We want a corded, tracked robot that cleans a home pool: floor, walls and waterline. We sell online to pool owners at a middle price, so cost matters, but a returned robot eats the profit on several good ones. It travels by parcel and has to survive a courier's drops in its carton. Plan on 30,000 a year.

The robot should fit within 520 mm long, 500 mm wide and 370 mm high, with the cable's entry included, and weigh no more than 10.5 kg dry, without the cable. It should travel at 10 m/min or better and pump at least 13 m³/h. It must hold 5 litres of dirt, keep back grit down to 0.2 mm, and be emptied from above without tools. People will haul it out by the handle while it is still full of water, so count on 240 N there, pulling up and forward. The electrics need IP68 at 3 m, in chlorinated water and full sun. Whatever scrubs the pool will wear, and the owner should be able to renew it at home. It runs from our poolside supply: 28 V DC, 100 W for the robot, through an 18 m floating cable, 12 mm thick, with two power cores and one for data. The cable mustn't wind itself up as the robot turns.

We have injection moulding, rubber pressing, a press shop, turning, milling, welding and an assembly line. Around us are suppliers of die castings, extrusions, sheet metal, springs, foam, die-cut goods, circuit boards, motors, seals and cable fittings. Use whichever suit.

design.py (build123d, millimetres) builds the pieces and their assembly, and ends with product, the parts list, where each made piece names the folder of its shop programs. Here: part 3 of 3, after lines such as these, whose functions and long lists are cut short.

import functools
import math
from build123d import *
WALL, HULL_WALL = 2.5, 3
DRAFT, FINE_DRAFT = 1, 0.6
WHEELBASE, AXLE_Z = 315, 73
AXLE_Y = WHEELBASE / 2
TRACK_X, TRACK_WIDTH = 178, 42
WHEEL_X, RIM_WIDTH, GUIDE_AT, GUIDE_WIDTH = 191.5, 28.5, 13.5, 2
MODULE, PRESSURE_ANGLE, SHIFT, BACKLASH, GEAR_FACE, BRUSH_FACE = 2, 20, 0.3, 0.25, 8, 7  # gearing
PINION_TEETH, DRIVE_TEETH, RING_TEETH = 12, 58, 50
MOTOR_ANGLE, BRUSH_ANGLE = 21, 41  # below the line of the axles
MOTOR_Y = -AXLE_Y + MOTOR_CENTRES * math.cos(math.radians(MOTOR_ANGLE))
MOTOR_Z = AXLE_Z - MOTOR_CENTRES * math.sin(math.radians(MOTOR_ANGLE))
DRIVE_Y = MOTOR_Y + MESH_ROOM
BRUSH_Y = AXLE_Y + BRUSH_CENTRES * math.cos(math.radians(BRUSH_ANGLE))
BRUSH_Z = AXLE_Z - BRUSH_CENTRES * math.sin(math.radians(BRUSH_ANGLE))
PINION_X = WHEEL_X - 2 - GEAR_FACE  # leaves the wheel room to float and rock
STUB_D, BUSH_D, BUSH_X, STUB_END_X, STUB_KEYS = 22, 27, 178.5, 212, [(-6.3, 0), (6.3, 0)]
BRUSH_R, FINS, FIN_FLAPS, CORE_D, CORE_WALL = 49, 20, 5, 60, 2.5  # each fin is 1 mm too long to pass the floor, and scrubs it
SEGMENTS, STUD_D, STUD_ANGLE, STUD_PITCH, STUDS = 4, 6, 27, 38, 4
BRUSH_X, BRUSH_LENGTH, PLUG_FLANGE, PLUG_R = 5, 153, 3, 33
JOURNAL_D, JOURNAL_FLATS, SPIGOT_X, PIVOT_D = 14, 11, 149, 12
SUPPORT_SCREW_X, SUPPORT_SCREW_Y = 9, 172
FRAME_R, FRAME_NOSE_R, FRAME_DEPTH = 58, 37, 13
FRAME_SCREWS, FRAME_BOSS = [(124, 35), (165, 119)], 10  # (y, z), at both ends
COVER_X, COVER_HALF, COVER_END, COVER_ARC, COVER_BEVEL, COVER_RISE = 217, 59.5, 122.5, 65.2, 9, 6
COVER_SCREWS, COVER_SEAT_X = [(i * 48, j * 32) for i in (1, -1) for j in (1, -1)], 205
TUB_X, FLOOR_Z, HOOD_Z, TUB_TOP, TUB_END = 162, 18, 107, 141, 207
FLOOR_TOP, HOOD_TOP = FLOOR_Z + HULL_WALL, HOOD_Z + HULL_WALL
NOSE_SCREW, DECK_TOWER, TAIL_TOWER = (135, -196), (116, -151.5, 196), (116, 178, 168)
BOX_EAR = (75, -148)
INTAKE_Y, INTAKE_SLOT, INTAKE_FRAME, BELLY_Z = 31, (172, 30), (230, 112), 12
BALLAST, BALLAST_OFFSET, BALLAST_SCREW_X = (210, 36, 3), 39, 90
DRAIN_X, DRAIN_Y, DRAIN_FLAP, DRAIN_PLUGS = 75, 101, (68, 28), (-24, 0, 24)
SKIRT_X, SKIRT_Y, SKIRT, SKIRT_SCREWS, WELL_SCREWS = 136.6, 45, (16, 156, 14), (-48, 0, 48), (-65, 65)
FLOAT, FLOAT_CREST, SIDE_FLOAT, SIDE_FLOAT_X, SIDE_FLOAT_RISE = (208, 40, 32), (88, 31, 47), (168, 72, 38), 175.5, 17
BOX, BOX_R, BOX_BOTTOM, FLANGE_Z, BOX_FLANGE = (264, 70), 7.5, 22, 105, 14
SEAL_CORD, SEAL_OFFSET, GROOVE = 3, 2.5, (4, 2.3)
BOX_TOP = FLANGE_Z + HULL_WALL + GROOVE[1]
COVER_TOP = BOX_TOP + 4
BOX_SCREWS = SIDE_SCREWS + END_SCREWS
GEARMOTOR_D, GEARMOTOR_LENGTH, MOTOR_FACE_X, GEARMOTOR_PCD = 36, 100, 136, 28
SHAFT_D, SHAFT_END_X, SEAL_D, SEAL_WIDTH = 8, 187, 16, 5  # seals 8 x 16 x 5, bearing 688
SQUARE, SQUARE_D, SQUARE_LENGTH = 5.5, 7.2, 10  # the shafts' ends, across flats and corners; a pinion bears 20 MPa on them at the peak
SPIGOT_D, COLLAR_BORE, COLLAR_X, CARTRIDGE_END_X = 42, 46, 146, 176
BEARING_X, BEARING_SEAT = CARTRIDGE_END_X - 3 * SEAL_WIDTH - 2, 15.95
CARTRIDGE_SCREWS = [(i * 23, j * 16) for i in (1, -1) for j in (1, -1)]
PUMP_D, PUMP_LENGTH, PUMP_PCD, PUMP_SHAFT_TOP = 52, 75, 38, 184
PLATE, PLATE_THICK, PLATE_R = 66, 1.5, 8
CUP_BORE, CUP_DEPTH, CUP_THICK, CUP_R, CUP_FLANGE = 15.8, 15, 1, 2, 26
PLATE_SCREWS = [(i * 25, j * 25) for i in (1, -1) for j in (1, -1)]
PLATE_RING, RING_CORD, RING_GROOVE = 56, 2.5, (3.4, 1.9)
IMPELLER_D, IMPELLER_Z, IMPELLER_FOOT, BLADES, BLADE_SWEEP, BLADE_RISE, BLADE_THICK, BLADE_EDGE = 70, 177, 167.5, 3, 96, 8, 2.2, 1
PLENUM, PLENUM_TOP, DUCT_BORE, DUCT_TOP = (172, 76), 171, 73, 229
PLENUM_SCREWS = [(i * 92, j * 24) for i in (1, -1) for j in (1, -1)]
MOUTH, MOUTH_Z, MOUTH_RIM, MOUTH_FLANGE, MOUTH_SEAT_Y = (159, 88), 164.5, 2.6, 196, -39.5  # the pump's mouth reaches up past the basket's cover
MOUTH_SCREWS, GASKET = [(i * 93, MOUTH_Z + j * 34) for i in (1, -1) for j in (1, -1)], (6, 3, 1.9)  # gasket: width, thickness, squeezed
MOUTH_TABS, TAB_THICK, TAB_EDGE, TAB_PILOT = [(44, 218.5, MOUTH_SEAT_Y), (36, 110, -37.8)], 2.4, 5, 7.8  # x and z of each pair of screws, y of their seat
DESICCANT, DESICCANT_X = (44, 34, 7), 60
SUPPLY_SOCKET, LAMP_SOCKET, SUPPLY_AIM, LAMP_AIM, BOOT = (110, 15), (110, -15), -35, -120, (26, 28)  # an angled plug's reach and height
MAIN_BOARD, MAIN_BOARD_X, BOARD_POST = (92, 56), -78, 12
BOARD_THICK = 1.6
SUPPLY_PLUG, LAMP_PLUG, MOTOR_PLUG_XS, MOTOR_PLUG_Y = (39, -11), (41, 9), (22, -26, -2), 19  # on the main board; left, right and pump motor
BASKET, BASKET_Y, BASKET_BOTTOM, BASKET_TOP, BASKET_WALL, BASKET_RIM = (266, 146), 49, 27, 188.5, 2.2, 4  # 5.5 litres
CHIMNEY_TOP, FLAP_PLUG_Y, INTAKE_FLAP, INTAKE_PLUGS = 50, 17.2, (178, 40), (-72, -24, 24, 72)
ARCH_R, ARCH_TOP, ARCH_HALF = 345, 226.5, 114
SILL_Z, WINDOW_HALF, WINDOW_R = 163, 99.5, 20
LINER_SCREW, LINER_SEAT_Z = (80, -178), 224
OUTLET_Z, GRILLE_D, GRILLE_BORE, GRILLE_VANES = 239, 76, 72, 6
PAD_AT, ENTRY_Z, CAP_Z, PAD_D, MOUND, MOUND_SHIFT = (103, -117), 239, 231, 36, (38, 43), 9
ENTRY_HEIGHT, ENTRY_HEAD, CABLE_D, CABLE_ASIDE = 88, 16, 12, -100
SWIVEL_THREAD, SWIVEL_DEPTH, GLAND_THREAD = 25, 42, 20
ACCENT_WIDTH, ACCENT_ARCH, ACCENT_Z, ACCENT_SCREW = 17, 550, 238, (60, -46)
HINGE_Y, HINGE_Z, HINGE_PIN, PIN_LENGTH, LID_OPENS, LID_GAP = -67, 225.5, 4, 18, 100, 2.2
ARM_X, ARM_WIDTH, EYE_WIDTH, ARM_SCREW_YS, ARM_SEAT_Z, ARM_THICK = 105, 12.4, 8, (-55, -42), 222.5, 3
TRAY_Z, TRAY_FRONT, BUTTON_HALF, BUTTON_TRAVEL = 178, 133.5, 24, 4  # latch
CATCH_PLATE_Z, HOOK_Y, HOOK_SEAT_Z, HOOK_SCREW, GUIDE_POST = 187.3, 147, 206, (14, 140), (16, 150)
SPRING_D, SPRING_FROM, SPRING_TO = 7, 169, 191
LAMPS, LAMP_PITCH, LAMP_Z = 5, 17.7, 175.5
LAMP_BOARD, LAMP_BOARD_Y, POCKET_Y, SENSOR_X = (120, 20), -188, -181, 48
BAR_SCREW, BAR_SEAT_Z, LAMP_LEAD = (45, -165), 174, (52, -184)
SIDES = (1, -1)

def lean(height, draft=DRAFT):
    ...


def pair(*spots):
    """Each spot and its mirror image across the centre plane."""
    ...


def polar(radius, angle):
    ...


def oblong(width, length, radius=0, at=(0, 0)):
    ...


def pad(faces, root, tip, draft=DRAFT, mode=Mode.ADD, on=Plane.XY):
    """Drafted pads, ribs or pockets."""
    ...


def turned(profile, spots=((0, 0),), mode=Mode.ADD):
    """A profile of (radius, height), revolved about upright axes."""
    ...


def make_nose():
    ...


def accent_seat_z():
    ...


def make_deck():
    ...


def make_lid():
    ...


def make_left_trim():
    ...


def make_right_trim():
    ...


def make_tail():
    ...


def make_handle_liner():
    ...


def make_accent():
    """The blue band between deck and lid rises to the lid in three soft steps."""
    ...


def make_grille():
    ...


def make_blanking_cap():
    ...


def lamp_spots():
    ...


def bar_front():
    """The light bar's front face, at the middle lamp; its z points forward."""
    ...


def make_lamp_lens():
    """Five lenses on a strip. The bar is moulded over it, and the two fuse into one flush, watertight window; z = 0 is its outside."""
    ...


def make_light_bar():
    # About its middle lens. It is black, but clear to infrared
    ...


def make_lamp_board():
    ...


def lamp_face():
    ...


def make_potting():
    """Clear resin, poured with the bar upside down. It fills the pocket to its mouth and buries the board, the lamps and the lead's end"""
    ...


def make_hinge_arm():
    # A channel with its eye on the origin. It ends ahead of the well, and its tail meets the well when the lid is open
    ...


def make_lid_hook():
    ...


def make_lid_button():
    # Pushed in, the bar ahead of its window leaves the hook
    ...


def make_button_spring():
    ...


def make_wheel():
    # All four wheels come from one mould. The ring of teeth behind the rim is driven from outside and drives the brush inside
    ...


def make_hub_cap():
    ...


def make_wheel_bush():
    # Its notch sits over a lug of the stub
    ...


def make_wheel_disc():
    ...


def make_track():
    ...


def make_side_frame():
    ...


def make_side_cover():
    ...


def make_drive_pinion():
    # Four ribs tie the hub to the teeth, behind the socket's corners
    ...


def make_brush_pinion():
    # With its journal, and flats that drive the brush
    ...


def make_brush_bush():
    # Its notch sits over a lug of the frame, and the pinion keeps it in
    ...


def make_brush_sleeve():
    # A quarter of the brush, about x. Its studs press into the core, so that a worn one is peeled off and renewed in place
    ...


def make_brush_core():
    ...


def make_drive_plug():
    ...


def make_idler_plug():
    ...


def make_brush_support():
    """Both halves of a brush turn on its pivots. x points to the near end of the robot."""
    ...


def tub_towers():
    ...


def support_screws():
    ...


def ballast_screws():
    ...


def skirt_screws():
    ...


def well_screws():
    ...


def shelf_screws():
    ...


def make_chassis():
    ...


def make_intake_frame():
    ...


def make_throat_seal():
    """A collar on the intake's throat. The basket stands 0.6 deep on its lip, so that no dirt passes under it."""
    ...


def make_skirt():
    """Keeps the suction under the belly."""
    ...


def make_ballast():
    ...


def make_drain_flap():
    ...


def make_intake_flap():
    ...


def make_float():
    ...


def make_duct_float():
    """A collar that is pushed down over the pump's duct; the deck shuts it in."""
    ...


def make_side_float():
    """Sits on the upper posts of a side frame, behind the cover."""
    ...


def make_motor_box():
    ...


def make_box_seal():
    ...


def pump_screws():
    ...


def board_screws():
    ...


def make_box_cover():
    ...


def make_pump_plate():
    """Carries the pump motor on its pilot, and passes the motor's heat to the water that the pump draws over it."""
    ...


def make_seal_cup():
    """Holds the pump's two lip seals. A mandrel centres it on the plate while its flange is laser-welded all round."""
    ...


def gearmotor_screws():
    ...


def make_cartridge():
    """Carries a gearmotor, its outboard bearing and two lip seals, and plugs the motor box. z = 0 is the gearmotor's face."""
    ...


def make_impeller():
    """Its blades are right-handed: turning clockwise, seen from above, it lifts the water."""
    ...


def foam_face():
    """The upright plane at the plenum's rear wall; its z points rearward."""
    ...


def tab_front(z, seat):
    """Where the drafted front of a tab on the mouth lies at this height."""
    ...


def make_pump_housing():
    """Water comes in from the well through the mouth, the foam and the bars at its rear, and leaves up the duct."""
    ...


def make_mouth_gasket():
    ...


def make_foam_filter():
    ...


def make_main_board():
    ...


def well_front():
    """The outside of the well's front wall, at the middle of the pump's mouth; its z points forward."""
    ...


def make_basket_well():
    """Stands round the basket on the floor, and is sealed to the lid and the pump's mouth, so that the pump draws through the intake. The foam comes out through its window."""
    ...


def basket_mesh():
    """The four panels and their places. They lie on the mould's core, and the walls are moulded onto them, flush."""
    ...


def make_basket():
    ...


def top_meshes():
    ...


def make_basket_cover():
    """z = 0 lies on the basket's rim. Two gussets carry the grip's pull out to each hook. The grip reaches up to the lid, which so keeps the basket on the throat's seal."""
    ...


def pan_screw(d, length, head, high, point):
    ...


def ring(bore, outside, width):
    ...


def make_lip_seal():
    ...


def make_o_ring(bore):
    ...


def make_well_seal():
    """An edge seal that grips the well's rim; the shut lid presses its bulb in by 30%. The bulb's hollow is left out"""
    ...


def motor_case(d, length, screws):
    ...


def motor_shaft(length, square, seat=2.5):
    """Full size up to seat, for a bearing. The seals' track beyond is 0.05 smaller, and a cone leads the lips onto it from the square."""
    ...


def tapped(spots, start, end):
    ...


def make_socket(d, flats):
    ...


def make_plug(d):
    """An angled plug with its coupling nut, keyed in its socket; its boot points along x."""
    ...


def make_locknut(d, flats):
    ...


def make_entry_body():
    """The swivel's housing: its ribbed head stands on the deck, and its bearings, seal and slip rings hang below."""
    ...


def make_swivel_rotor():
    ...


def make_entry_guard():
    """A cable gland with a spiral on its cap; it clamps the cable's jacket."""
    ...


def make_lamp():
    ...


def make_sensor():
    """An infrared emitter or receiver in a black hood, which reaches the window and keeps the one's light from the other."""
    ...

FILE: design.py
def make_hinge_pin():
    with BuildPart() as pin:
        turned([(0, 0), (HINGE_PIN / 2 - 0.4, 0), (HINGE_PIN / 2, 0.5), (HINGE_PIN / 2, PIN_LENGTH - 0.4), (HINGE_PIN / 2 - 0.4, PIN_LENGTH), (0, PIN_LENGTH)])
        # ISO 8745: the crests of three grooves bite into the hinge arm
        pad([oblong(0.4, 0.4, at=(HINGE_PIN / 2 - 0.1, 0)).rotate(Axis.Z, k * 120) for k in range(3)], PIN_LENGTH - 0.5, PIN_LENGTH - EYE_WIDTH)
    return pin.part


def make_desiccant():
    with BuildPart() as bag:
        pad(oblong(*DESICCANT[:2], 4), 0, -DESICCANT[2], 0)
        fillet(bag.edges().group_by(Axis.Z)[0], 3)
    return bag.part


# ---------------------------------------------------------------- places
CORNERS = [(side, end) for end in (-1, 1) for side in SIDES]  # left front, right front, left rear, right rear
UP = Rot(180, 0, 0)


def flank(side, x, y=0, z=AXLE_Z, turn=0):
    """A place on the left (1) or right (-1) flank, with z pointing outward."""
    return Plane((side * x, y, z), x_dir=(0, side, 0), z_dir=(side, 0, 0)).location * Rot(0, 0, turn)


def at_axle(side, end, x):
    return flank(side, x, end * AXLE_Y)


def at_motor(side, x, meshed=False):
    toward = -MOTOR_ANGLE if side > 0 else 180 + MOTOR_ANGLE
    return flank(side, x, DRIVE_Y, MOTOR_Z, meshed * (toward + 180 + 180 / PINION_TEETH + toward * DRIVE_TEETH / PINION_TEETH))


def at_brush(side, end, x):
    toward = -BRUSH_ANGLE if side * end > 0 else 180 + BRUSH_ANGLE
    return flank(side, x, end * BRUSH_Y, BRUSH_Z, toward - toward * RING_TEETH / PINION_TEETH)


def copies(name, *numbers):
    return [f"{name}-{n}" for n in numbers]


def run(name, first, last=None):
    return copies(name, *(range(1, first + 1) if last is None else range(first, last + 1)))


def put(names, way=None, travel=40, **more):
    return {"put": [names] if isinstance(names, str) else names, **({"from": list(way), "travel": travel} if way else {}), **more}


if __name__ == "__main__":
    unit, basket_place = Pos(0, MOTOR_Y, 0), Pos(0, BASKET_Y, 0)
    small_screw, screw, big_screw = pan_screw(2.9, 9.5, 5.5, 2.4, (0.6, 2.3)), pan_screw(3.5, 13, 6.6, 2.9, (0.7, 2.8)), pan_screw(4.2, 16, 8, 3.5, (0.8, 3.4))
    m3_screw, m4_screw = pan_screw(3, 8, 5.6, 2.4, (2.3, 0.4)), pan_screw(4, 10, 8, 3.1, (3.1, 0.5))
    wheel, hub_cap, wheel_bush, wheel_disc, track = make_wheel(), make_hub_cap(), make_wheel_bush(), make_wheel_disc(), make_track()
    side_frame, side_cover, drive_pinion, brush_pinion, brush_bush = make_side_frame(), make_side_cover(), make_drive_pinion(), make_brush_pinion(), make_brush_bush()
    sleeve, core, drive_plug, idler_plug, support = make_brush_sleeve(), make_brush_core(), make_drive_plug(), make_idler_plug(), make_brush_support()
    ballast, skirt, drain_flap, cartridge, lip_seal, o_ring = make_ballast(), make_skirt(), make_drain_flap(), make_cartridge(), make_lip_seal(), make_o_ring(SPIGOT_D)
    gearmotor, gearmotor_shaft = motor_case(GEARMOTOR_D, GEARMOTOR_LENGTH, gearmotor_screws()), motor_shaft(SHAFT_END_X - MOTOR_FACE_X, SQUARE_LENGTH, BEARING_X + SEAL_WIDTH - MOTOR_FACE_X)
    inner_ring, outer_ring, washer, wave_washer, side_float = ring(SHAFT_D, 10.6, SEAL_WIDTH), ring(11, SEAL_D, SEAL_WIDTH), ring(4.3, 9, 0.8), ring(4.3, 9, 0.5), make_side_float()
    hinge_arm, hinge_pin, lamp, panels = make_hinge_arm(), make_hinge_pin(), make_lamp(), basket_mesh()
    brush_places = [flank(side, BRUSH_X, end * BRUSH_Y, BRUSH_Z, 180 / FINS) for side, end in CORNERS]
    sleeve_places = [place * Rot(0, 0, k * 360 / SEGMENTS) for place in brush_places for k in range(SEGMENTS)]
    supply_place, lamp_place = (unit * Pos(*spot, COVER_TOP) * Rot(0, 0, aim) for spot, aim in ((SUPPLY_SOCKET, SUPPLY_AIM), (LAMP_SOCKET, LAMP_AIM)))
    brush_end, board_z = BRUSH_X + BRUSH_LENGTH, BOX_TOP - BOARD_POST
    spring_z, washer_z, plate_top = TRAY_Z + SPRING_D / 2 + 0.1, CATCH_PLATE_Z + WALL + 0.3, COVER_TOP + PLATE_THICK
    flange_front = lambda z: MOUTH_SEAT_Y - 2.4 - lean(MOUTH_Z + MOUTH[1] / 2 + MOUTH_RIM - z + 2.75, FINE_DRAFT)

    assembly = Compound(children=[
        make_chassis(),  # Chassis-1
        make_intake_frame(),  # Intake frame-1
        Pos(0, INTAKE_Y, FLOOR_TOP) * make_throat_seal(),  # Throat seal-1
        *[Pos(0, INTAKE_Y + way * BALLAST_OFFSET, FLOOR_TOP) * ballast for way in SIDES],  # Ballast
        *[Pos(x, y, FLOOR_Z - WALL) * UP * wave_washer for x, y in ballast_screws()],  # Ballast washer
        *[Pos(x, y, FLOOR_Z - WALL - 0.5) * UP * m4_screw for x, y in ballast_screws()],  # Ballast screw
        *[Pos(side * SKIRT_X, SKIRT_Y, FLOOR_Z) * Rot(0, 0, 90 - 90 * side) * skirt for side in SIDES],  # Skirt
        *[Pos(x, y, FLOOR_Z - WALL) * UP * screw for x, y in skirt_screws()],  # Skirt screw
        *[Pos(side * DRAIN_X, DRAIN_Y, FLOOR_Z) * drain_flap for side in SIDES],  # Drain flap
        Pos(0, -SUPPORT_SCREW_Y, HOOD_TOP) * make_float(),  # Float-1
        unit * Pos(0, 0, PLENUM_TOP) * make_duct_float(),  # Duct float-1
        unit * make_motor_box(),  # Motor box-1
        unit * Pos(0, 0, BOX_TOP - GROOVE[1] / 2) * make_box_seal(),  # Box seal-1
        unit * make_box_cover(),  # Box cover-1
        *[unit * Pos(x, y, COVER_TOP) * screw for x, y in BOX_SCREWS],  # Box screw
        *[Pos(x, y, FLANGE_Z + HULL_WALL) * screw for x, y in pair(BOX_EAR)],  # Mounting screw
        *[at_motor(side, MOTOR_FACE_X) * cartridge for side in SIDES],  # Cartridge
        *[at_motor(side, MOTOR_FACE_X - 1.8) * o_ring for side in SIDES],  # Cartridge O-ring
        *[at_motor(side, COLLAR_X + 3) * Pos(*spot) * screw for side in SIDES for spot in CARTRIDGE_SCREWS],  # Cartridge screw
        *[at_motor(side, MOTOR_FACE_X) * gearmotor for side in SIDES],  # Gearmotor
        *[at_motor(side, MOTOR_FACE_X, True) * gearmotor_shaft for side in SIDES],  # Gearmotor shaft
        *[at_motor(side, MOTOR_FACE_X + 3) * Pos(*spot) * m3_screw for side in SIDES for spot in gearmotor_screws()],  # Motor screw
        *[unit * Pos(x, y, plate_top) * m3_screw for x, y in pump_screws()],  # Motor screw
        *[at_motor(side, BEARING_X) * outer_ring for side in SIDES],  # Bearing outer ring
        *[at_motor(side, BEARING_X) * inner_ring for side in SIDES],  # Bearing inner ring
        *[at_motor(side, CARTRIDGE_END_X - k * SEAL_WIDTH) * lip_seal for side in SIDES for k in (2, 1)],  # Lip seal
        *[unit * Pos(0, 0, plate_top + CUP_DEPTH - CUP_R - k * SEAL_WIDTH) * lip_seal for k in (1, 2)],  # Lip seal
        *[at_motor(side, PINION_X, True) * drive_pinion for side in SIDES],  # Drive pinion
        *[at_motor(side, PINION_X + GEAR_FACE, True) * m3_screw for side in SIDES],  # Shaft screw, thread lock
        unit * Pos(0, 0, PUMP_SHAFT_TOP + WALL) * m3_screw,  # Shaft screw, thread lock-3
        unit * Pos(0, 0, COVER_TOP) * make_pump_plate(),  # Pump plate-1
        unit * Pos(0, 0, plate_top) * make_seal_cup(),  # Seal cup-1
        unit * Pos(0, 0, COVER_TOP - RING_GROOVE[1] / 2) * make_o_ring(PLATE_RING),  # Plate O-ring-1

        *[unit * Pos(x, y, plate_top) * screw for x, y in PLATE_SCREWS],  # Plate screw
        unit * Pos(0, 0, COVER_TOP) * motor_case(PUMP_D, PUMP_LENGTH, pump_screws()),  # Pump motor-1
        unit * Pos(0, 0, COVER_TOP) * motor_shaft(PUMP_SHAFT_TOP - COVER_TOP, PUMP_SHAFT_TOP - IMPELLER_FOOT + 0.5),  # Pump rotor-1
        unit * make_impeller(),  # Impeller-1
        unit * make_pump_housing(),  # Pump housing-1
        *[unit * Pos(x, y, COVER_TOP + HULL_WALL) * screw for x, y in PLENUM_SCREWS],  # Housing screw
        unit * foam_face().location * make_foam_filter(),  # Foam filter-1
        unit * Pos(MAIN_BOARD_X, 0, board_z) * UP * make_main_board(),  # Main board-1
        *[unit * Pos(x, y, board_z - BOARD_THICK) * UP * small_screw for x, y in board_screws()],  # Board screw
        unit * Pos(DESICCANT_X, 0, BOX_TOP) * make_desiccant(),  # Desiccant-1
        supply_place * make_socket(16, 20),  # Supply socket-1
        supply_place * make_plug(16),  # Supply plug-1
        unit * Pos(*SUPPLY_SOCKET, BOX_TOP) * make_locknut(16, 20),  # Supply socket nut-1
        lamp_place * make_socket(12, 16),  # Lamp socket-1
        lamp_place * make_plug(12),  # Lamp plug-1
        unit * Pos(*LAMP_SOCKET, BOX_TOP) * make_locknut(12, 17),  # Lamp socket nut-1
        *[flank(side, TUB_X) * side_frame for side in SIDES],  # Side frame
        *[flank(side, TUB_X + FRAME_BOSS + WALL, y, z) * big_screw for side in SIDES for y, z in pair(*FRAME_SCREWS)],  # Frame screw
        *[flank(side, SIDE_FLOAT_X) * side_float for side in SIDES],  # Side float
        *[flank(side, COVER_X) * side_cover for side in SIDES],  # Side cover
        *[flank(side, COVER_SEAT_X - WALL) * Pos(*spot) * UP * screw for side in SIDES for spot in COVER_SCREWS],  # Cover screw
        *[at_axle(side, end, BUSH_X) * wheel_bush for side, end in CORNERS],  # Wheel bush
        *[at_axle(side, end, WHEEL_X) * wheel for side, end in CORNERS],  # Wheel
        *[at_axle(side, end, STUB_END_X) * wheel_disc for side, end in CORNERS],  # Wheel disc
        *[at_axle(side, end, STUB_END_X + 3) * big_screw for side, end in CORNERS],  # Wheel screw
        *[at_axle(side, end, WHEEL_X + RIM_WIDTH) * hub_cap for side, end in CORNERS],  # Hub cap
        *[flank(side, TRACK_X) * track for side in SIDES],  # Track
        *[flank(end, 0, end * BRUSH_Y, BRUSH_Z) * support for end in (1, -1)],  # Brush support
        *[Pos(x, y, HOOD_Z - 2.85) * UP * screw for x, y in support_screws()],  # Support screw
        *[place * core for place in brush_places],  # Brush core
        *[place * sleeve for place in sleeve_places],  # Brush sleeve
        *[at_brush(side, end, BRUSH_X) * idler_plug for side, end in CORNERS],  # Idler plug
        *[at_brush(side, end, brush_end) * UP * drive_plug for side, end in CORNERS],  # Drive plug
        *[flank(side, TUB_X + FRAME_DEPTH + 4, end * BRUSH_Y, BRUSH_Z) * brush_bush for side, end in CORNERS],  # Brush bush
        *[at_brush(side, end, PINION_X) * brush_pinion for side, end in CORNERS],  # Brush pinion
        *[at_brush(side, end, SPIGOT_X + WALL) * screw for side, end in CORNERS],  # Brush screw
        make_nose(),  # Nose-1
        *[Pos(x, y, HOOD_Z) * UP * big_screw for x, y in pair(NOSE_SCREW)],  # Nose screw
        *[Pos(x, y, TUB_TOP - HULL_WALL) * UP * screw for x, y in shelf_screws()],  # Shelf screw
        Pos(bar_front().origin) * make_light_bar(),  # Light bar-1
        bar_front().location * make_lamp_lens(),  # Lamp lens-1
        *[Pos(x, y, BAR_SEAT_Z - WALL) * UP * screw for x, y in pair(BAR_SCREW)],  # Bar screw
        lamp_face() * Pos(0, LAMP_Z, -BOARD_THICK) * make_lamp_board(),  # Lamp board-1
        *[lamp_face() * Pos(*spot) * lamp for spot in lamp_spots()],  # Lamp
        lamp_face() * Pos(SENSOR_X, LAMP_Z) * make_sensor(),  # Infrared emitter-1
        lamp_face() * Pos(-SENSOR_X, LAMP_Z) * make_sensor(),  # Infrared receiver-1
        make_potting(),  # Potting-1
        make_left_trim(),  # Left trim-1
        make_right_trim(),  # Right trim-1
        make_tail(),  # Tail cover-1
        make_deck(),  # Deck-1
        *[Pos(*spot, top - WALL) * UP * big_screw for spot, top in tub_towers()],  # Tower screw
        make_handle_liner(),  # Handle liner-1
        *[Pos(x, y, LINER_SEAT_Z - WALL) * UP * screw for x, y in pair(LINER_SCREW)],  # Liner screw
        unit * Pos(0, 0, OUTLET_Z) * make_grille(),  # Grille-1
        make_accent(),  # Blue trim-1
        *[Pos(x, y, accent_seat_z() - WALL) * UP * small_screw for x, y in pair(ACCENT_SCREW)],  # Blue trim screw
        Pos(-PAD_AT[0], PAD_AT[1], CAP_Z - 0.2) * make_blanking_cap(),  # Blanking cap-1
        Pos(-PAD_AT[0], PAD_AT[1], CAP_Z - 9 - WALL) * UP * screw,  # Cap screw-1
        Pos(*PAD_AT, ENTRY_Z) * make_entry_body(),  # Cable entry-1
        Pos(*PAD_AT, ENTRY_Z) * make_swivel_rotor(),  # Swivel rotor-1
        Pos(*PAD_AT, ENTRY_Z) * make_entry_guard(),  # Bend guard-1
        Pos(*PAD_AT, ENTRY_Z - WALL) * make_locknut(SWIVEL_THREAD, 28),  # Entry nut-1
        make_lid(),  # Lid-1
        *[Pos(side * ARM_X, HINGE_Y, HINGE_Z) * hinge_arm for side in SIDES],  # Hinge arm
        *[flank(side, ARM_X + EYE_WIDTH / 2 - PIN_LENGTH, HINGE_Y, HINGE_Z) * hinge_pin for side in SIDES],  # Hinge pin
        *[Pos(side * ARM_X, y, ARM_SEAT_Z - ARM_THICK) * UP * small_screw for side in SIDES for y in ARM_SCREW_YS],  # Lid screw
        *[Pos(x, y, HOOK_SEAT_Z - WALL) * UP * small_screw for x, y in pair(HOOK_SCREW)],  # Lid screw
        make_lid_hook(),  # Lid hook-1
        make_lid_button(),  # Lid button-1
        Pos(0, SPRING_FROM, spring_z) * Rot(-90, 0, 0) * make_button_spring(),  # Button spring-1
        *[Pos(x, y, washer_z) * washer for x, y in pair(GUIDE_POST)],  # Button washer
        *[Pos(x, y, washer_z + 0.8) * small_screw for x, y in pair(GUIDE_POST)],  # Button screw
        make_basket_well(),  # Basket well-1
        make_well_seal(),  # Well seal-1
        well_front().location * make_mouth_gasket(),  # Mouth gasket-1
        *[Pos(x, flange_front(z), z) * Rot(90, 0, 0) * small_screw for x, z in MOUTH_SCREWS],  # Mouth screw
        *[Pos(x, tab_front(z - math.copysign(2.75, z - MOUTH_Z), seat), z) * Rot(90, 0, 0) * small_screw for x, z, seat in pair(*MOUTH_TABS)],  # Mouth screw
        *[Pos(x, y, FLOOR_Z) * UP * screw for x, y in well_screws()],  # Well screw
        basket_place * make_basket(),  # Basket-1
        *[basket_place * place * panel for place, panel in panels[:2]],  # Long mesh
        *[basket_place * place * panel for place, panel in panels[2:]],  # Short mesh
        Pos(0, FLAP_PLUG_Y, CHIMNEY_TOP) * Rot(0, 180, 0) * make_intake_flap(),  # Intake flap-1
        basket_place * Pos(0, 0, BASKET_TOP) * make_basket_cover(),  # Basket cover-1
        *[basket_place * Pos(0, 0, BASKET_TOP) * panel for panel in top_meshes()],  # Top mesh
    ])

    WHITE, GREY, DARK, BLACK, BLUE = "#f4f4f4 plastic", "#9a9a9c plastic", "#3a3b3e plastic", "#1b1b1d plastic", "#1a8fd6 plastic"
    made = {
        "Chassis": ("ABS", DARK), "Intake frame": ("ABS", WHITE), "Ballast": ("stainless steel 316", "stainless steel"), "Skirt": ("TPE", "black rubber"), "Drain flap": ("silicone", "black rubber"),
        "Float": ("foam", "white foam"), "Duct float": ("foam", "white foam"), "Side float": ("foam", "black foam"),  # expanded polypropylene, closed cells
        "Motor box": ("PP-GF30", BLACK), "Box cover": ("PP-GF30", BLACK), "Cartridge": ("PP-GF30", BLACK), "Drive pinion": ("acetal (POM)", WHITE), "Impeller": ("PP-GF30", BLACK),
        "Pump plate": ("stainless steel 316", "stainless steel"), "Seal cup": ("stainless steel 316", "stainless steel"),
        "Throat seal": ("silicone", "black rubber"), "Mouth gasket": ("foam", "black foam"),  # EPDM sponge, closed cells
        "Pump housing": ("ABS", "#14507e plastic"), "Foam filter": ("foam", "blue foam"), "Main board": ("FR4", "green"), "Lamp board": ("FR4", "black"),
        "Side frame": ("ASA", "#d2d2d4 plastic"), "Side cover": ("ASA", GREY), "Wheel bush": ("HDPE", WHITE), "Wheel": ("acetal (POM)", "#7e7e80 plastic"), "Wheel disc": ("ASA", GREY), "Hub cap": ("ASA", GREY),
        "Track": ("rubber EPDM", "black rubber"), "Brush support": ("acetal (POM)", WHITE), "Brush core": ("ABS", GREY), "Brush sleeve": ("rubber EPDM", "black rubber"),
        "Idler plug": ("ASA", WHITE), "Drive plug": ("ASA", WHITE), "Brush bush": ("HDPE", WHITE), "Brush pinion": ("acetal (POM)", WHITE),
        "Nose": ("ASA", WHITE), "Light bar": ("PC", "#222225 plastic"), "Lamp lens": ("PC", "#ffc94d plastic"), "Left trim": ("ASA", WHITE), "Right trim": ("ASA", WHITE), "Tail cover": ("ASA", DARK), "Deck": ("ASA", WHITE),
        "Handle liner": ("ASA", GREY), "Grille": ("ASA", BLUE), "Blue trim": ("ASA", BLUE), "Blanking cap": ("ASA", WHITE), "Lid": ("PC", "#57585b plastic"),
        "Hinge arm": ("acetal (POM)", BLACK), "Lid hook": ("acetal (POM)", BLACK), "Lid button": ("ASA", DARK), "Button spring": ("stainless steel 316", "stainless steel"),
        "Basket well": ("ABS", DARK), "Basket": ("ABS", WHITE), "Basket cover": ("ABS", WHITE), "Intake flap": ("silicone", "white rubber"),
        "Long mesh": ("fabric", "#d8dadc fabric"), "Short mesh": ("fabric", "#d8dadc fabric"), "Top mesh": ("fabric", "#d8dadc fabric")}  # woven polyester, 180 micrometres, drawn as plain sheet
    LOCKED = "Shaft screw, thread lock"
    standard = {  # all in A4 stainless steel
        "TAPPING 2.9x9.5": ["Board screw", "Blue trim screw", "Lid screw", "Button screw", "Mouth screw"],
        "TAPPING 3.5x13": ["Box screw", "Mounting screw", "Cartridge screw", "Plate screw", "Housing screw", "Cover screw", "Support screw", "Brush screw", "Shelf screw", "Bar screw", "Liner screw", "Cap screw", "Skirt screw", "Well screw"],
        "TAPPING 4.2x16": ["Frame screw", "Wheel screw", "Nose screw", "Tower screw"], "ISO7045 M3x8": [LOCKED], "ISO7045 M4x10": ["Ballast screw"],
        "ISO7089 M4": ["Button washer"], "DIN137 M4": ["Ballast washer"], "BEARING 688": ["Bearing outer ring", "Bearing inner ring"]}
    GEARMOTOR = "brushless motor 36 mm with planetary gearbox 37:1, 28 V 15 W, 140 rpm, 0.8 N m, Hall encoder, stainless shaft 8 x 51 with a square end, to order"
    PUMP = "brushless motor 52 mm, 28 V 65 W, 2800 rpm, 0.18 N m, Hall encoder, stainless shaft 8 x 70 with a square end, to order"
    SWIVEL = "waterproof slip ring on two ball bearings, 3 x 10 A, IP68, panel thread M25, rotor tapped M20, with leads"
    fine = lambda male, d, start, end, pitch=1.5: [{"male": male, "d": d, "pitch": pitch, "from": [0, 0, start], "to": [0, 0, end]}]
    shaft_end = lambda length: tapped([(0, 0)], length, length - 8)
    bought = {
        "Gearmotor": {"bought": GEARMOTOR, "finish": "stainless steel", "grams": 460, "threads": tapped(gearmotor_screws(), 0, -7)},
        "Gearmotor shaft": {"bought": GEARMOTOR, "material": "stainless steel 316", "finish": "stainless steel", "threads": shaft_end(SHAFT_END_X - MOTOR_FACE_X)},
        "Pump motor": {"bought": PUMP, "finish": "stainless steel", "grams": 700, "threads": tapped(pump_screws(), 0, -7)},
        "Pump rotor": {"bought": PUMP, "material": "stainless steel 316", "finish": "stainless steel", "threads": shaft_end(PUMP_SHAFT_TOP - COVER_TOP)},
        "Motor screw": {"bought": "self-sealing pan head screw M3x8 with O-ring under the head and thread lock", "material": "stainless steel 316", "finish": "stainless steel", "threads": [{"male": True, "d": 3, "pitch": 0.5, "from": [0, 0, 0], "to": [0, 0, -8]}]},
        "Lip seal": {"bought": "rotary shaft lip seal 8 x 16 x 5, FKM", "material": "rubber FKM", "finish": "black rubber"},
        "Cartridge O-ring": {"bought": "ORING 42x2.5", "material": "silicone", "finish": "red rubber"},
        "Plate O-ring": {"bought": "ORING 56x2.5", "material": "silicone", "finish": "red rubber"},
        "Box seal": {"bought": "O-ring 210 x 3, silicone, 50 Shore A", "material": "silicone", "finish": "red rubber"},
        "Well seal": {"bought": "edge seal profile for a 2.5 mm wall, EPDM sponge with a hollow bulb, cut to length and joined", "material": "foam", "finish": "black foam"},
        **{name: piece for lead_to, d, poles in (("Supply", 16, "3 poles 10 A"), ("Lamp", 12, "6 poles 2 A")) for name, piece in (
            (f"{lead_to} socket", {"bought": f"keyed panel socket M{d}, {poles}, IP68, with sealing washer and lead", "material": "PA6-GF30", "finish": BLACK, "threads": fine(True, d, 0, -10) + fine(True, d, 4, 14, 1)}),
            (f"{lead_to} socket nut", {"bought": f"locknut M{d}x1.5", "material": "PA6", "finish": BLACK, "threads": fine(False, d, 0, -5)}),
            (f"{lead_to} plug", {"bought": f"keyed angled plug M{d}, {poles}, IP68, rewirable", "material": "PA6-GF30", "finish": BLACK, "threads": fine(False, d, 5, 14, 1)}))},
        "Cable entry": {"bought": SWIVEL, "material": "PA6-GF30", "finish": DARK, "grams": 45, "threads": fine(True, SWIVEL_THREAD, 0, -12)},
        "Swivel rotor": {"bought": SWIVEL, "material": "PA6-GF30", "finish": DARK, "grams": 20, "threads": fine(False, GLAND_THREAD, ENTRY_HEAD + 0.5, ENTRY_HEAD - 9.5)},
        "Bend guard": {"bought": "cable gland M20x1.5 with spiral bend guard, for 7 to 13 mm, IP68", "material": "PA6", "finish": DARK, "grams": 15, "threads": fine(True, GLAND_THREAD, ENTRY_HEAD + 0.5, ENTRY_HEAD - 8.5)},
        "Entry nut": {"bought": "gland locknut M25x1.5", "material": "stainless steel 316", "finish": "stainless steel", "threads": fine(False, SWIVEL_THREAD, 0, -5)},
        "Lamp": {"bought": "amber LED 3 mm 20 mA", "material": "acrylic", "finish": "#ffc94d plastic", "grams": 0.2},
        "Infrared emitter": {"bought": "infrared LED 3 mm 850 nm 50 mA 0.08 W in a black holder", "material": "acrylic", "finish": BLACK, "grams": 0.3},
        "Infrared receiver": {"bought": "phototransistor 3 mm with daylight filter in a black holder", "material": "acrylic", "finish": BLACK, "grams": 0.3},
        "Hinge pin": {"bought": "grooved pin ISO 8745 4x18, knurled by three grooves over half its length", "material": "stainless steel 316", "finish": "stainless steel"},
        "Desiccant": {"bought": "silica gel bag 8 g", "material": "fabric", "finish": "white fabric", "grams": 8},
        "Potting": {"bought": "clear polyurethane potting resin", "material": "resin", "finish": "clear"}}

    X, Z, DOWN = (1, 0, 0), (0, 0, 1), (0, 0, -1)
    names = ["left front", "right front", "left rear", "right rear"]
    hands = [(1, 1, "left"), (2, -1, "right")]
    out = lambda side: (side, 0, 0)
    segments = lambda n: run("Brush sleeve", SEGMENTS * (n - 1) + 1, SEGMENTS * n)
    outward = {name: [round(v, 4) for v in Plane(place).x_dir] for name, place in zip(run("Brush sleeve", len(sleeve_places)), sleeve_places)}
    on_lamp_board = [*run("Lamp", LAMPS), "Infrared emitter-1", "Infrared receiver-1"]
    hinge = lambda name, at, axis=X, **more: {"name": name, "type": "hinge", "on": "frame", "moves": name, "at": list(at), "axis": list(axis), **more}
    lead = lambda d, finish, *points: {"d": d, "finish": finish, "through": [["frame", list(at), list(way)] for at, way in points]}
    boxed = lambda x, y, z: (x, MOTOR_Y + y, z)
    FRONT, BACK, RIGHT = (0, -1, 0), (0, 1, 0), (-1, 0, 0)
    boot = lambda place, aim: (tuple((place * Pos(BOOT[0] - 1, 0, BOOT[1])).position), (*polar(1, aim), 0))
    coil = lambda turn: ((119 + polar(20, turn)[0], -108 + polar(20, turn)[1], 151 - turn / 30), (*polar(1, turn - 90), 0.1))
    plugged = lambda x, y: (boxed(MAIN_BOARD_X + x, y, board_z - BOARD_THICK - 7), Z)

    product = {
        "name": "tracked underwater pool cleaning robot",
        "yearly": 30000,
        "pieces": {**{name: {"folder": name.lower().replace(" ", "_"), "material": material, "finish": finish} for name, (material, finish) in made.items()},
                   **{name: {"bought": size, "material": "stainless steel 316", "finish": "stainless steel"} for size, uses in standard.items() for name in uses}, **bought},
        "bodies": {
            "frame": ["Chassis-1"],
            **{f"{name} wheel": [f"Wheel-{n}", f"Hub cap-{n}"] for n, name in enumerate(names, 1)},
            **{f"{name} brush": [f"{piece}-{n}" for piece in ("Brush core", "Idler plug", "Drive plug", "Brush pinion", "Brush screw")] + segments(n) for n, name in enumerate(names, 1)},
            **{f"{hand} motor": [f"{piece}-{n}" for piece in ("Gearmotor shaft", "Bearing inner ring", "Drive pinion", LOCKED)] for n, _, hand in hands},
            "impeller": ["Pump rotor-1", "Impeller-1", f"{LOCKED}-3"],
            "lid": ["Lid-1", "Lid hook-1", *run("Hinge arm", 2), *run("Hinge pin", 2), *run("Lid screw", 6)],
            "button": ["Lid button-1"],
            "basket": ["Basket-1", "Basket cover-1", "Intake flap-1", *run("Top mesh", 2), *run("Long mesh", 2), *run("Short mesh", 2)],
            "swivel": ["Swivel rotor-1", "Bend guard-1"]},
        "joins": [
            *[[f"Hub cap-{n}", f"Wheel-{n}", "snap"] for n in range(1, 5)],
            *[[f"{plug}-{n}", f"Brush core-{n}", "glue"] for plug in ("Idler plug", "Drive plug") for n in range(1, 5)],
            *[[name, f"Brush core-{n}", "snap"] for n in range(1, 5) for name in segments(n)],
            *[[f"Brush bush-{n}", f"Side frame-{2 - n % 2}", "press"] for n in range(1, 5)],
            *[[f"Lip seal-{n}", seat, "press"] for n, seat in enumerate(["Cartridge-1"] * 2 + ["Cartridge-2"] * 2 + ["Seal cup-1"] * 2, 1)],
            *[join for n in (1, 2) for join in ([f"Bearing outer ring-{n}", f"Cartridge-{n}", "press"], [f"Bearing inner ring-{n}", f"Gearmotor shaft-{n}", "press"], [f"Hinge pin-{n}", f"Hinge arm-{n}", "press"],
                                                [f"Drain flap-{n}", "Chassis-1", "snap"], [f"Side float-{n}", f"Side frame-{n}", "press"], [f"Long mesh-{n}", "Basket-1", "overmould"], [f"Short mesh-{n}", "Basket-1", "overmould"])],
            ["Float-1", "Chassis-1", "press"], ["Duct float-1", "Pump housing-1", "press"],
            ["Seal cup-1", "Pump plate-1", "weld"], ["Well seal-1", "Basket well-1", "press"], ["Mouth gasket-1", "Basket well-1", "glue"], ["Throat seal-1", "Chassis-1", "press"],
            *[[name, "Basket cover-1", "overmould"] for name in run("Top mesh", 2)], ["Basket cover-1", "Basket-1", "snap"], ["Intake flap-1", "Basket-1", "snap"], ["Foam filter-1", "Pump housing-1", "press"], ["Grille-1", "Deck-1", "snap"],
            ["Desiccant-1", "Box cover-1", "press"],  # a soft bag, tucked into its frame
            ["Lamp lens-1", "Light bar-1", "overmould"], ["Potting-1", "Light bar-1", "glue"], ["Lamp board-1", "Potting-1", "glue"], *[[name, "Lamp board-1", "solder"] for name in on_lamp_board]],
        "joints": [
            *[hinge(f"{name} wheel", (side * WHEEL_X, end * AXLE_Y, AXLE_Z)) for name, (side, end) in zip(names, CORNERS)],
            *[hinge(f"{name} brush", (side * TUB_X, end * BRUSH_Y, BRUSH_Z)) for name, (side, end) in zip(names, CORNERS)],
            *[hinge(f"{hand} motor", (side * BEARING_X, DRIVE_Y, MOTOR_Z)) for _, side, hand in hands],
            hinge("impeller", (0, MOTOR_Y, COVER_TOP), DOWN),
            {"name": "button", "type": "slide", "on": "frame", "moves": "button", "at": [0, GUIDE_POST[1], CATCH_PLATE_Z], "axis": list(FRONT), "range": [0, BUTTON_TRAVEL]},
            hinge("lid", (0, HINGE_Y, HINGE_Z), range=[0, LID_OPENS], after={"button": BUTTON_TRAVEL, "swivel": CABLE_ASIDE}, holds_by=["Lid hook-1", "Lid button-1"]),  # open, it leans on its stop
            {"name": "basket", "type": "slide", "on": "frame", "moves": "basket", "at": [0, BASKET_Y, BASKET_BOTTOM], "axis": list(Z), "range": [0, 140], "after": {"button": BUTTON_TRAVEL, "swivel": CABLE_ASIDE, "lid": LID_OPENS}, "comes_out": True, "holds_by": "hand"},
            hinge("swivel", (*PAD_AT, ENTRY_Z), Z, slack=True)],
        "stops": [{"joint": "lid", "at": 0, "between": ["Lid-1", "Left trim-1"]}, {"joint": "lid", "at": LID_OPENS, "between": ["Hinge arm-1", "Basket well-1"]}, {"joint": "basket", "at": 0, "between": ["Basket-1", "Chassis-1"]},
                  *[{"joint": "button", "at": end, "between": ["Lid button-1", "Tail cover-1"]} for end in (0, BUTTON_TRAVEL)]],
        "couples": [
            *[{"follows": f"{hand} motor", "drive": f"{hand} front wheel", "ratio": -DRIVE_TEETH / PINION_TEETH, "between": [f"Drive pinion-{n}", f"Wheel-{n}"]} for n, _, hand in hands],
            *[{"follows": f"{hand} rear wheel", "drive": f"{hand} front wheel", "between": [f"Wheel-{n + 2}", f"Wheel-{n}"], "belt": f"Track-{n}"} for n, _, hand in hands],
            *[{"follows": f"{name} brush", "drive": f"{name} wheel", "ratio": RING_TEETH / PINION_TEETH, "between": [f"Brush pinion-{n}", f"Wheel-{n}"]} for n, name in enumerate(names, 1)]],
        "springs": [{"copy": "Button spring-1", "from": ["frame", [0, SPRING_FROM, spring_z]], "to": ["button", [0, SPRING_TO, spring_z]]}],
        "drives": [*[{"joint": f"{hand} front wheel", "by": [f"Gearmotor-{n}", f"Gearmotor shaft-{n}"], "rated": 3.3, "peak": 7, "speed": 170} for n, _, hand in hands],
                   {"joint": "impeller", "by": ["Pump motor-1", "Pump rotor-1"], "rated": 0.18, "peak": 0.2, "speed": 16800}],
        "rolls": {"along": list(FRONT), "wheels": [[f"{hand} front wheel", f"Wheel-{n}"] for n, _, hand in hands]},
        # Supply: 28 V DC from the poolside box (a cabinet of its own, with the start and stop button), which trips at 4.6 A; through the swivel and the supply plug to J1 of the main board.
        # Fuse F1, 5 A, backs that trip up against a failed or wrong box. Then
        #   28 V: U3 drives the left gearmotor (J2, rated 0.7 A, limited to 1.5), U4 the right one (J3, the same), U5 the pump (J4, rated 2.4 A, limited to 2.7); each lead has three phases and five Hall wires.
        #     The limits are the drives' peaks. A stalled motor's bridge chops, so that all three stalled take 2 A from the supply; the controller reads the shunt and slows the pump above 4.2 A.
        #   5 V, 0.5 A (U6): the Hall sensors, U7 and U10.
        #   3.3 V (U7): controller U1, inertial sensor U2 and a thermistor on the board.
        #   3.3 V, 0.15 A, short-proof (U10): through J5 and the lamp plug the five lamps and the infrared obstacle sensor.
        #   The cable's third core carries the data from the box to U9. Of its 18 m only the first 0.6 m is drawn
        # The gearmotors' leads lie in loops beside their motors, and the supply lead in two turns under the swivel: they are plugged with the box's cover, or the deck, held 150 mm clear.
        "cables": [
            {"d": CABLE_D, "finish": "#b9b9b9 rubber", "through": [["swivel", list(at), list(way)] for at, way in (
                ((*PAD_AT, ENTRY_Z + 10), Z), ((*PAD_AT, ENTRY_Z + ENTRY_HEIGHT - 12), Z), ((99, -78, 333), (-0.15, 1, -0.08)), ((88, 18, 309), (-0.14, 1, -0.4)), ((74, 103, 268), (-0.2, 1, -0.6)),
                ((52, 190, 204), (-0.25, 1, -1)), ((38, 256, 90), (-0.15, 0.4, -1)), ((20, 340, CABLE_D / 2), (-0.4, 1, 0)))]},
            lead(5, "#b9b9b9 rubber", boot(supply_place, SUPPLY_AIM), ((139, -108, 147), (0, -1, 0.3)), *map(coil, range(-90, -721, -90)), ((120, -126, 179), (-1, -0.1, 0.2)), ((*PAD_AT, ENTRY_Z - SWIVEL_DEPTH + 1), Z)),
            lead(5, "#b9b9b9 rubber", (boxed(*SUPPLY_SOCKET, BOX_TOP - 4), DOWN), (boxed(94, 3, 78), (-1, -1, -0.4)), (boxed(55, -26, 73), (-1, -0.2, 0)), (boxed(20, -28.9, 72), RIGHT), (boxed(-16, -28.9, 72), RIGHT), plugged(*SUPPLY_PLUG)),
            lead(4, "black rubber", ((LAMP_LEAD[0], LAMP_BOARD_Y + BOARD_THICK + 2, LAMP_Z + 4), (0, 0.3, -1)), ((*LAMP_LEAD, SILL_Z + 6), DOWN), ((*LAMP_LEAD, SILL_Z - 1), DOWN),
                 ((LAMP_LEAD[0] + 11, LAMP_LEAD[1] + 11, 146), (1, 1, 0)), boot(lamp_place, LAMP_AIM + 180)),
            lead(4, "black rubber", (boxed(*LAMP_SOCKET, BOX_TOP - 4), DOWN), (boxed(97, -5, 89), (-1, 1, -0.2)), (boxed(55, 25, 84), (-1, 0.25, -0.1)), (boxed(20, 28.8, 80), RIGHT), (boxed(-14, 28.8, 77), RIGHT), plugged(*LAMP_PLUG)),
            lead(4, "black rubber", (boxed(42, 17, 44), (1, 0.7, -0.4)), (boxed(68, 25, 34), X), (boxed(104, 25, 34), X), (boxed(121, 25, 51), Z), (boxed(104, 25, 68), RIGHT),
                 (boxed(20, 28.8, 71), RIGHT), (boxed(-30, 28.8, 71), RIGHT), plugged(MOTOR_PLUG_XS[0], MOTOR_PLUG_Y)),
            lead(4, "black rubber", (boxed(-42, -17, 44), (-1, -0.7, -0.4)), (boxed(-68, -25, 34), RIGHT), (boxed(-104, -25, 34), RIGHT), (boxed(-121, -25, 51), Z), (boxed(-104, -25, 68), X),
                 (boxed(-80, -24, 70), X), (boxed(-66, -10, 70), BACK), (boxed(-80, 6, 70), (-1, 0.4, 0)), plugged(MOTOR_PLUG_XS[1], MOTOR_PLUG_Y)),
            lead(5, "black rubber", (boxed(-PUMP_D / 2, -2, 76), RIGHT), (boxed(-54, 4, 76), (-1, 0.5, 0)), plugged(MOTOR_PLUG_XS[2], MOTOR_PLUG_Y))],
        "order": [
            *[{"group": f"{hand} drive", "steps": [
                put(f"Cartridge-{n}"), put([f"Bearing outer ring-{n}", f"Bearing inner ring-{n}"], out(-side)),
                put([f"Gearmotor-{n}", f"Gearmotor shaft-{n}"], out(-side), 70),  # a tube through the empty seal bore backs the inner ring
                put(run("Motor screw", 4 * n - 3, 4 * n), out(side), 50), put(f"Lip seal-{2 * n - 1}", out(side)), put(f"Lip seal-{2 * n}", out(side)), put(f"Cartridge O-ring-{n}", out(-side), 110),
                put(f"Drive pinion-{n}", out(side)), put(f"{LOCKED}-{n}", out(side))]} for n, side, hand in hands],
            {"group": "pump drive", "steps": [put("Pump plate-1"), put("Seal cup-1", Z), put("Lip seal-5", DOWN), put("Lip seal-6", DOWN), put(["Pump motor-1", "Pump rotor-1"], DOWN, 90), put(run("Motor screw", 9, 12), Z)]},
            {"group": "pump", "steps": [
                put("Box cover-1"), put("Plate O-ring-1", Z), put("@pump drive", Z, 90), put(run("Plate screw", 4), Z), put(["Supply socket-1", "Lamp socket-1"], Z),
                put(["Supply socket nut-1", "Lamp socket nut-1"], DOWN), put("Main board-1", DOWN, 80), put(run("Board screw", 4), DOWN), put("Desiccant-1", DOWN, 80)]},
            {"group": "motor unit", "steps": [
                put("Motor box-1"), *[step for n, side, hand in hands for step in (put(f"@{hand} drive", out(side), 130), put(run("Cartridge screw", 4 * n - 3, 4 * n), out(side)))],
                put("Box seal-1", Z), put("@pump", Z, 90), put(run("Box screw", len(BOX_SCREWS)), Z), put("Impeller-1", Z), put(f"{LOCKED}-3", Z)]},
            {"group": "lamps", "steps": [put("Lamp board-1"), put(on_lamp_board, FRONT)]},
            {"group": "light bar", "steps": [put("Lamp lens-1"), put("Light bar-1", Z), put("@lamps", DOWN), put("Potting-1", in_place="poured")]},
            {"group": "nose", "steps": [put("Nose-1"), put("@light bar", Z, 80), put(run("Bar screw", 2), DOWN)]},
            {"group": "tail", "steps": [put("Tail cover-1"), put("Button spring-1", Z), put("Lid button-1", Z), put(run("Button washer", 2), Z), put(run("Button screw", 2), Z)]},
            {"group": "basket cover", "steps": [put(run("Top mesh", 2)), put("Basket cover-1", Z)]},
            {"group": "basket", "steps": [put(run("Long mesh", 2) + run("Short mesh", 2)), put("Basket-1", DOWN, 170), put("Intake flap-1", Z, 150), put("@basket cover", Z)]},
            {"group": "pump housing", "steps": [put("Pump housing-1"), put("Foam filter-1", BACK)]},
            {"group": "well", "steps": [put("Basket well-1"), put("Well seal-1", Z), put("Mouth gasket-1", FRONT), put("@pump housing", FRONT), put(run("Mouth screw", 8), FRONT)]},
            {"group": "top", "steps": [
                put("Deck-1"), put("Handle liner-1", DOWN, 80), put(run("Liner screw", 2), DOWN), put(["Grille-1", "Blue trim-1", "Blanking cap-1"], Z), put([*run("Blue trim screw", 2), "Cap screw-1"], DOWN),
                put(["Cable entry-1", "Swivel rotor-1"], Z, 60), put("Entry nut-1", DOWN, 80), put("Bend guard-1", Z), put(run("Hinge arm", 2), DOWN, 80), *[put(f"Hinge pin-{n}", out(side), 60) for n, side, _ in hands],
                put("Lid-1", Z, 90), put("Lid hook-1", DOWN, 60), put(run("Lid screw", 6), DOWN)]},
            *[{"group": f"{name} brush", "steps": [put(f"Brush core-{n}"), put(f"Idler plug-{n}", out(-side)), put(f"Drive plug-{n}", out(side)), *(put(piece, outward[piece]) for piece in segments(n))]} for n, (name, (side, _)) in enumerate(zip(names, CORNERS), 1)],
            *[{"group": f"{hand} frame", "steps": [put(f"Side frame-{n}"), put(copies("Brush bush", n, n + 2), out(side)), put(f"Side float-{n}", out(side)), put(f"Side cover-{n}", out(side)), put(run("Cover screw", 4 * n - 3, 4 * n), out(-side), 60)]} for n, side, hand in hands],
            put("Chassis-1"), put(run("Ballast", 2), Z, 190), put("Intake frame-1", DOWN), put(run("Ballast washer", 4), DOWN), put(run("Ballast screw", 4), DOWN), put(run("Drain flap", 2), DOWN), put("Throat seal-1", Z, 130),
            put("@motor unit", Z, 190), put(run("Mounting screw", 2), Z), put("@well", Z, 220), put(run("Housing screw", 4), Z), put(run("Well screw", 4), DOWN), put(["Float-1", "Duct float-1"], Z, 100), put(run("Skirt", 2), DOWN), put(run("Skirt screw", 6), DOWN),
            put("@nose", Z, 150), put(run("Nose screw", 2), DOWN), put(["Left trim-1", "Right trim-1"], Z, 110), put(run("Shelf screw", 6), DOWN), put("@tail", Z, 120),
            put(["Lamp plug-1", "Supply plug-1"], Z), put("@basket", Z, 220), put("@top", Z, 100, aside={"Lid button-1": [0, -BUTTON_TRAVEL, 0]}), put(run("Tower screw", 4), DOWN, 110),
            put(run("Brush support", 2), DOWN, 110), put(run("Support screw", 4), DOWN),
            *[step for n, side, hand in hands for step in (
                put(f"@{hand} front brush", out(side), 190), put(f"@{hand} rear brush", out(side), 190), put(f"@{hand} frame", out(side), 60), put(run("Frame screw", 4 * n - 3, 4 * n), out(side), 70),
                *(put(copies(piece, n, n + 2), out(side), 80) for piece in ("Brush pinion", "Brush screw", "Wheel bush", "Wheel", "Wheel disc", "Wheel screw", "Hub cap")), put(f"Track-{n}", out(side), 60))]],
        "show": [
            {"light": True, "seconds": 0.5},
            {"move": {"roll": 400, "impeller": 2520}, "seconds": 2.5, "steady": True},
            {"move": {"roll": 0, "impeller": 4320, "swivel": CABLE_ASIDE}, "seconds": 2.2, "steady": True},
            {"move": {"button": BUTTON_TRAVEL}, "seconds": 0.3}, {"move": {"lid": LID_OPENS}, "seconds": 0.9}, {"move": {"basket": 120}, "seconds": 0.9}],
        "carries": [{"on": ["Basket-1"], "newtons": 60}],
        "spec": {"size": [440, 460, None], "grams": 9500, "volts": 28, "watts": 100, "ip": 68, "depth_m": 3,
                 "loads": [{"on": "Deck-1", "newtons": 240, "way": [0, -0.75, 0.66], "at": [0, -180, ARCH_TOP + 4]}]}}  # lifted by the handle, full of water
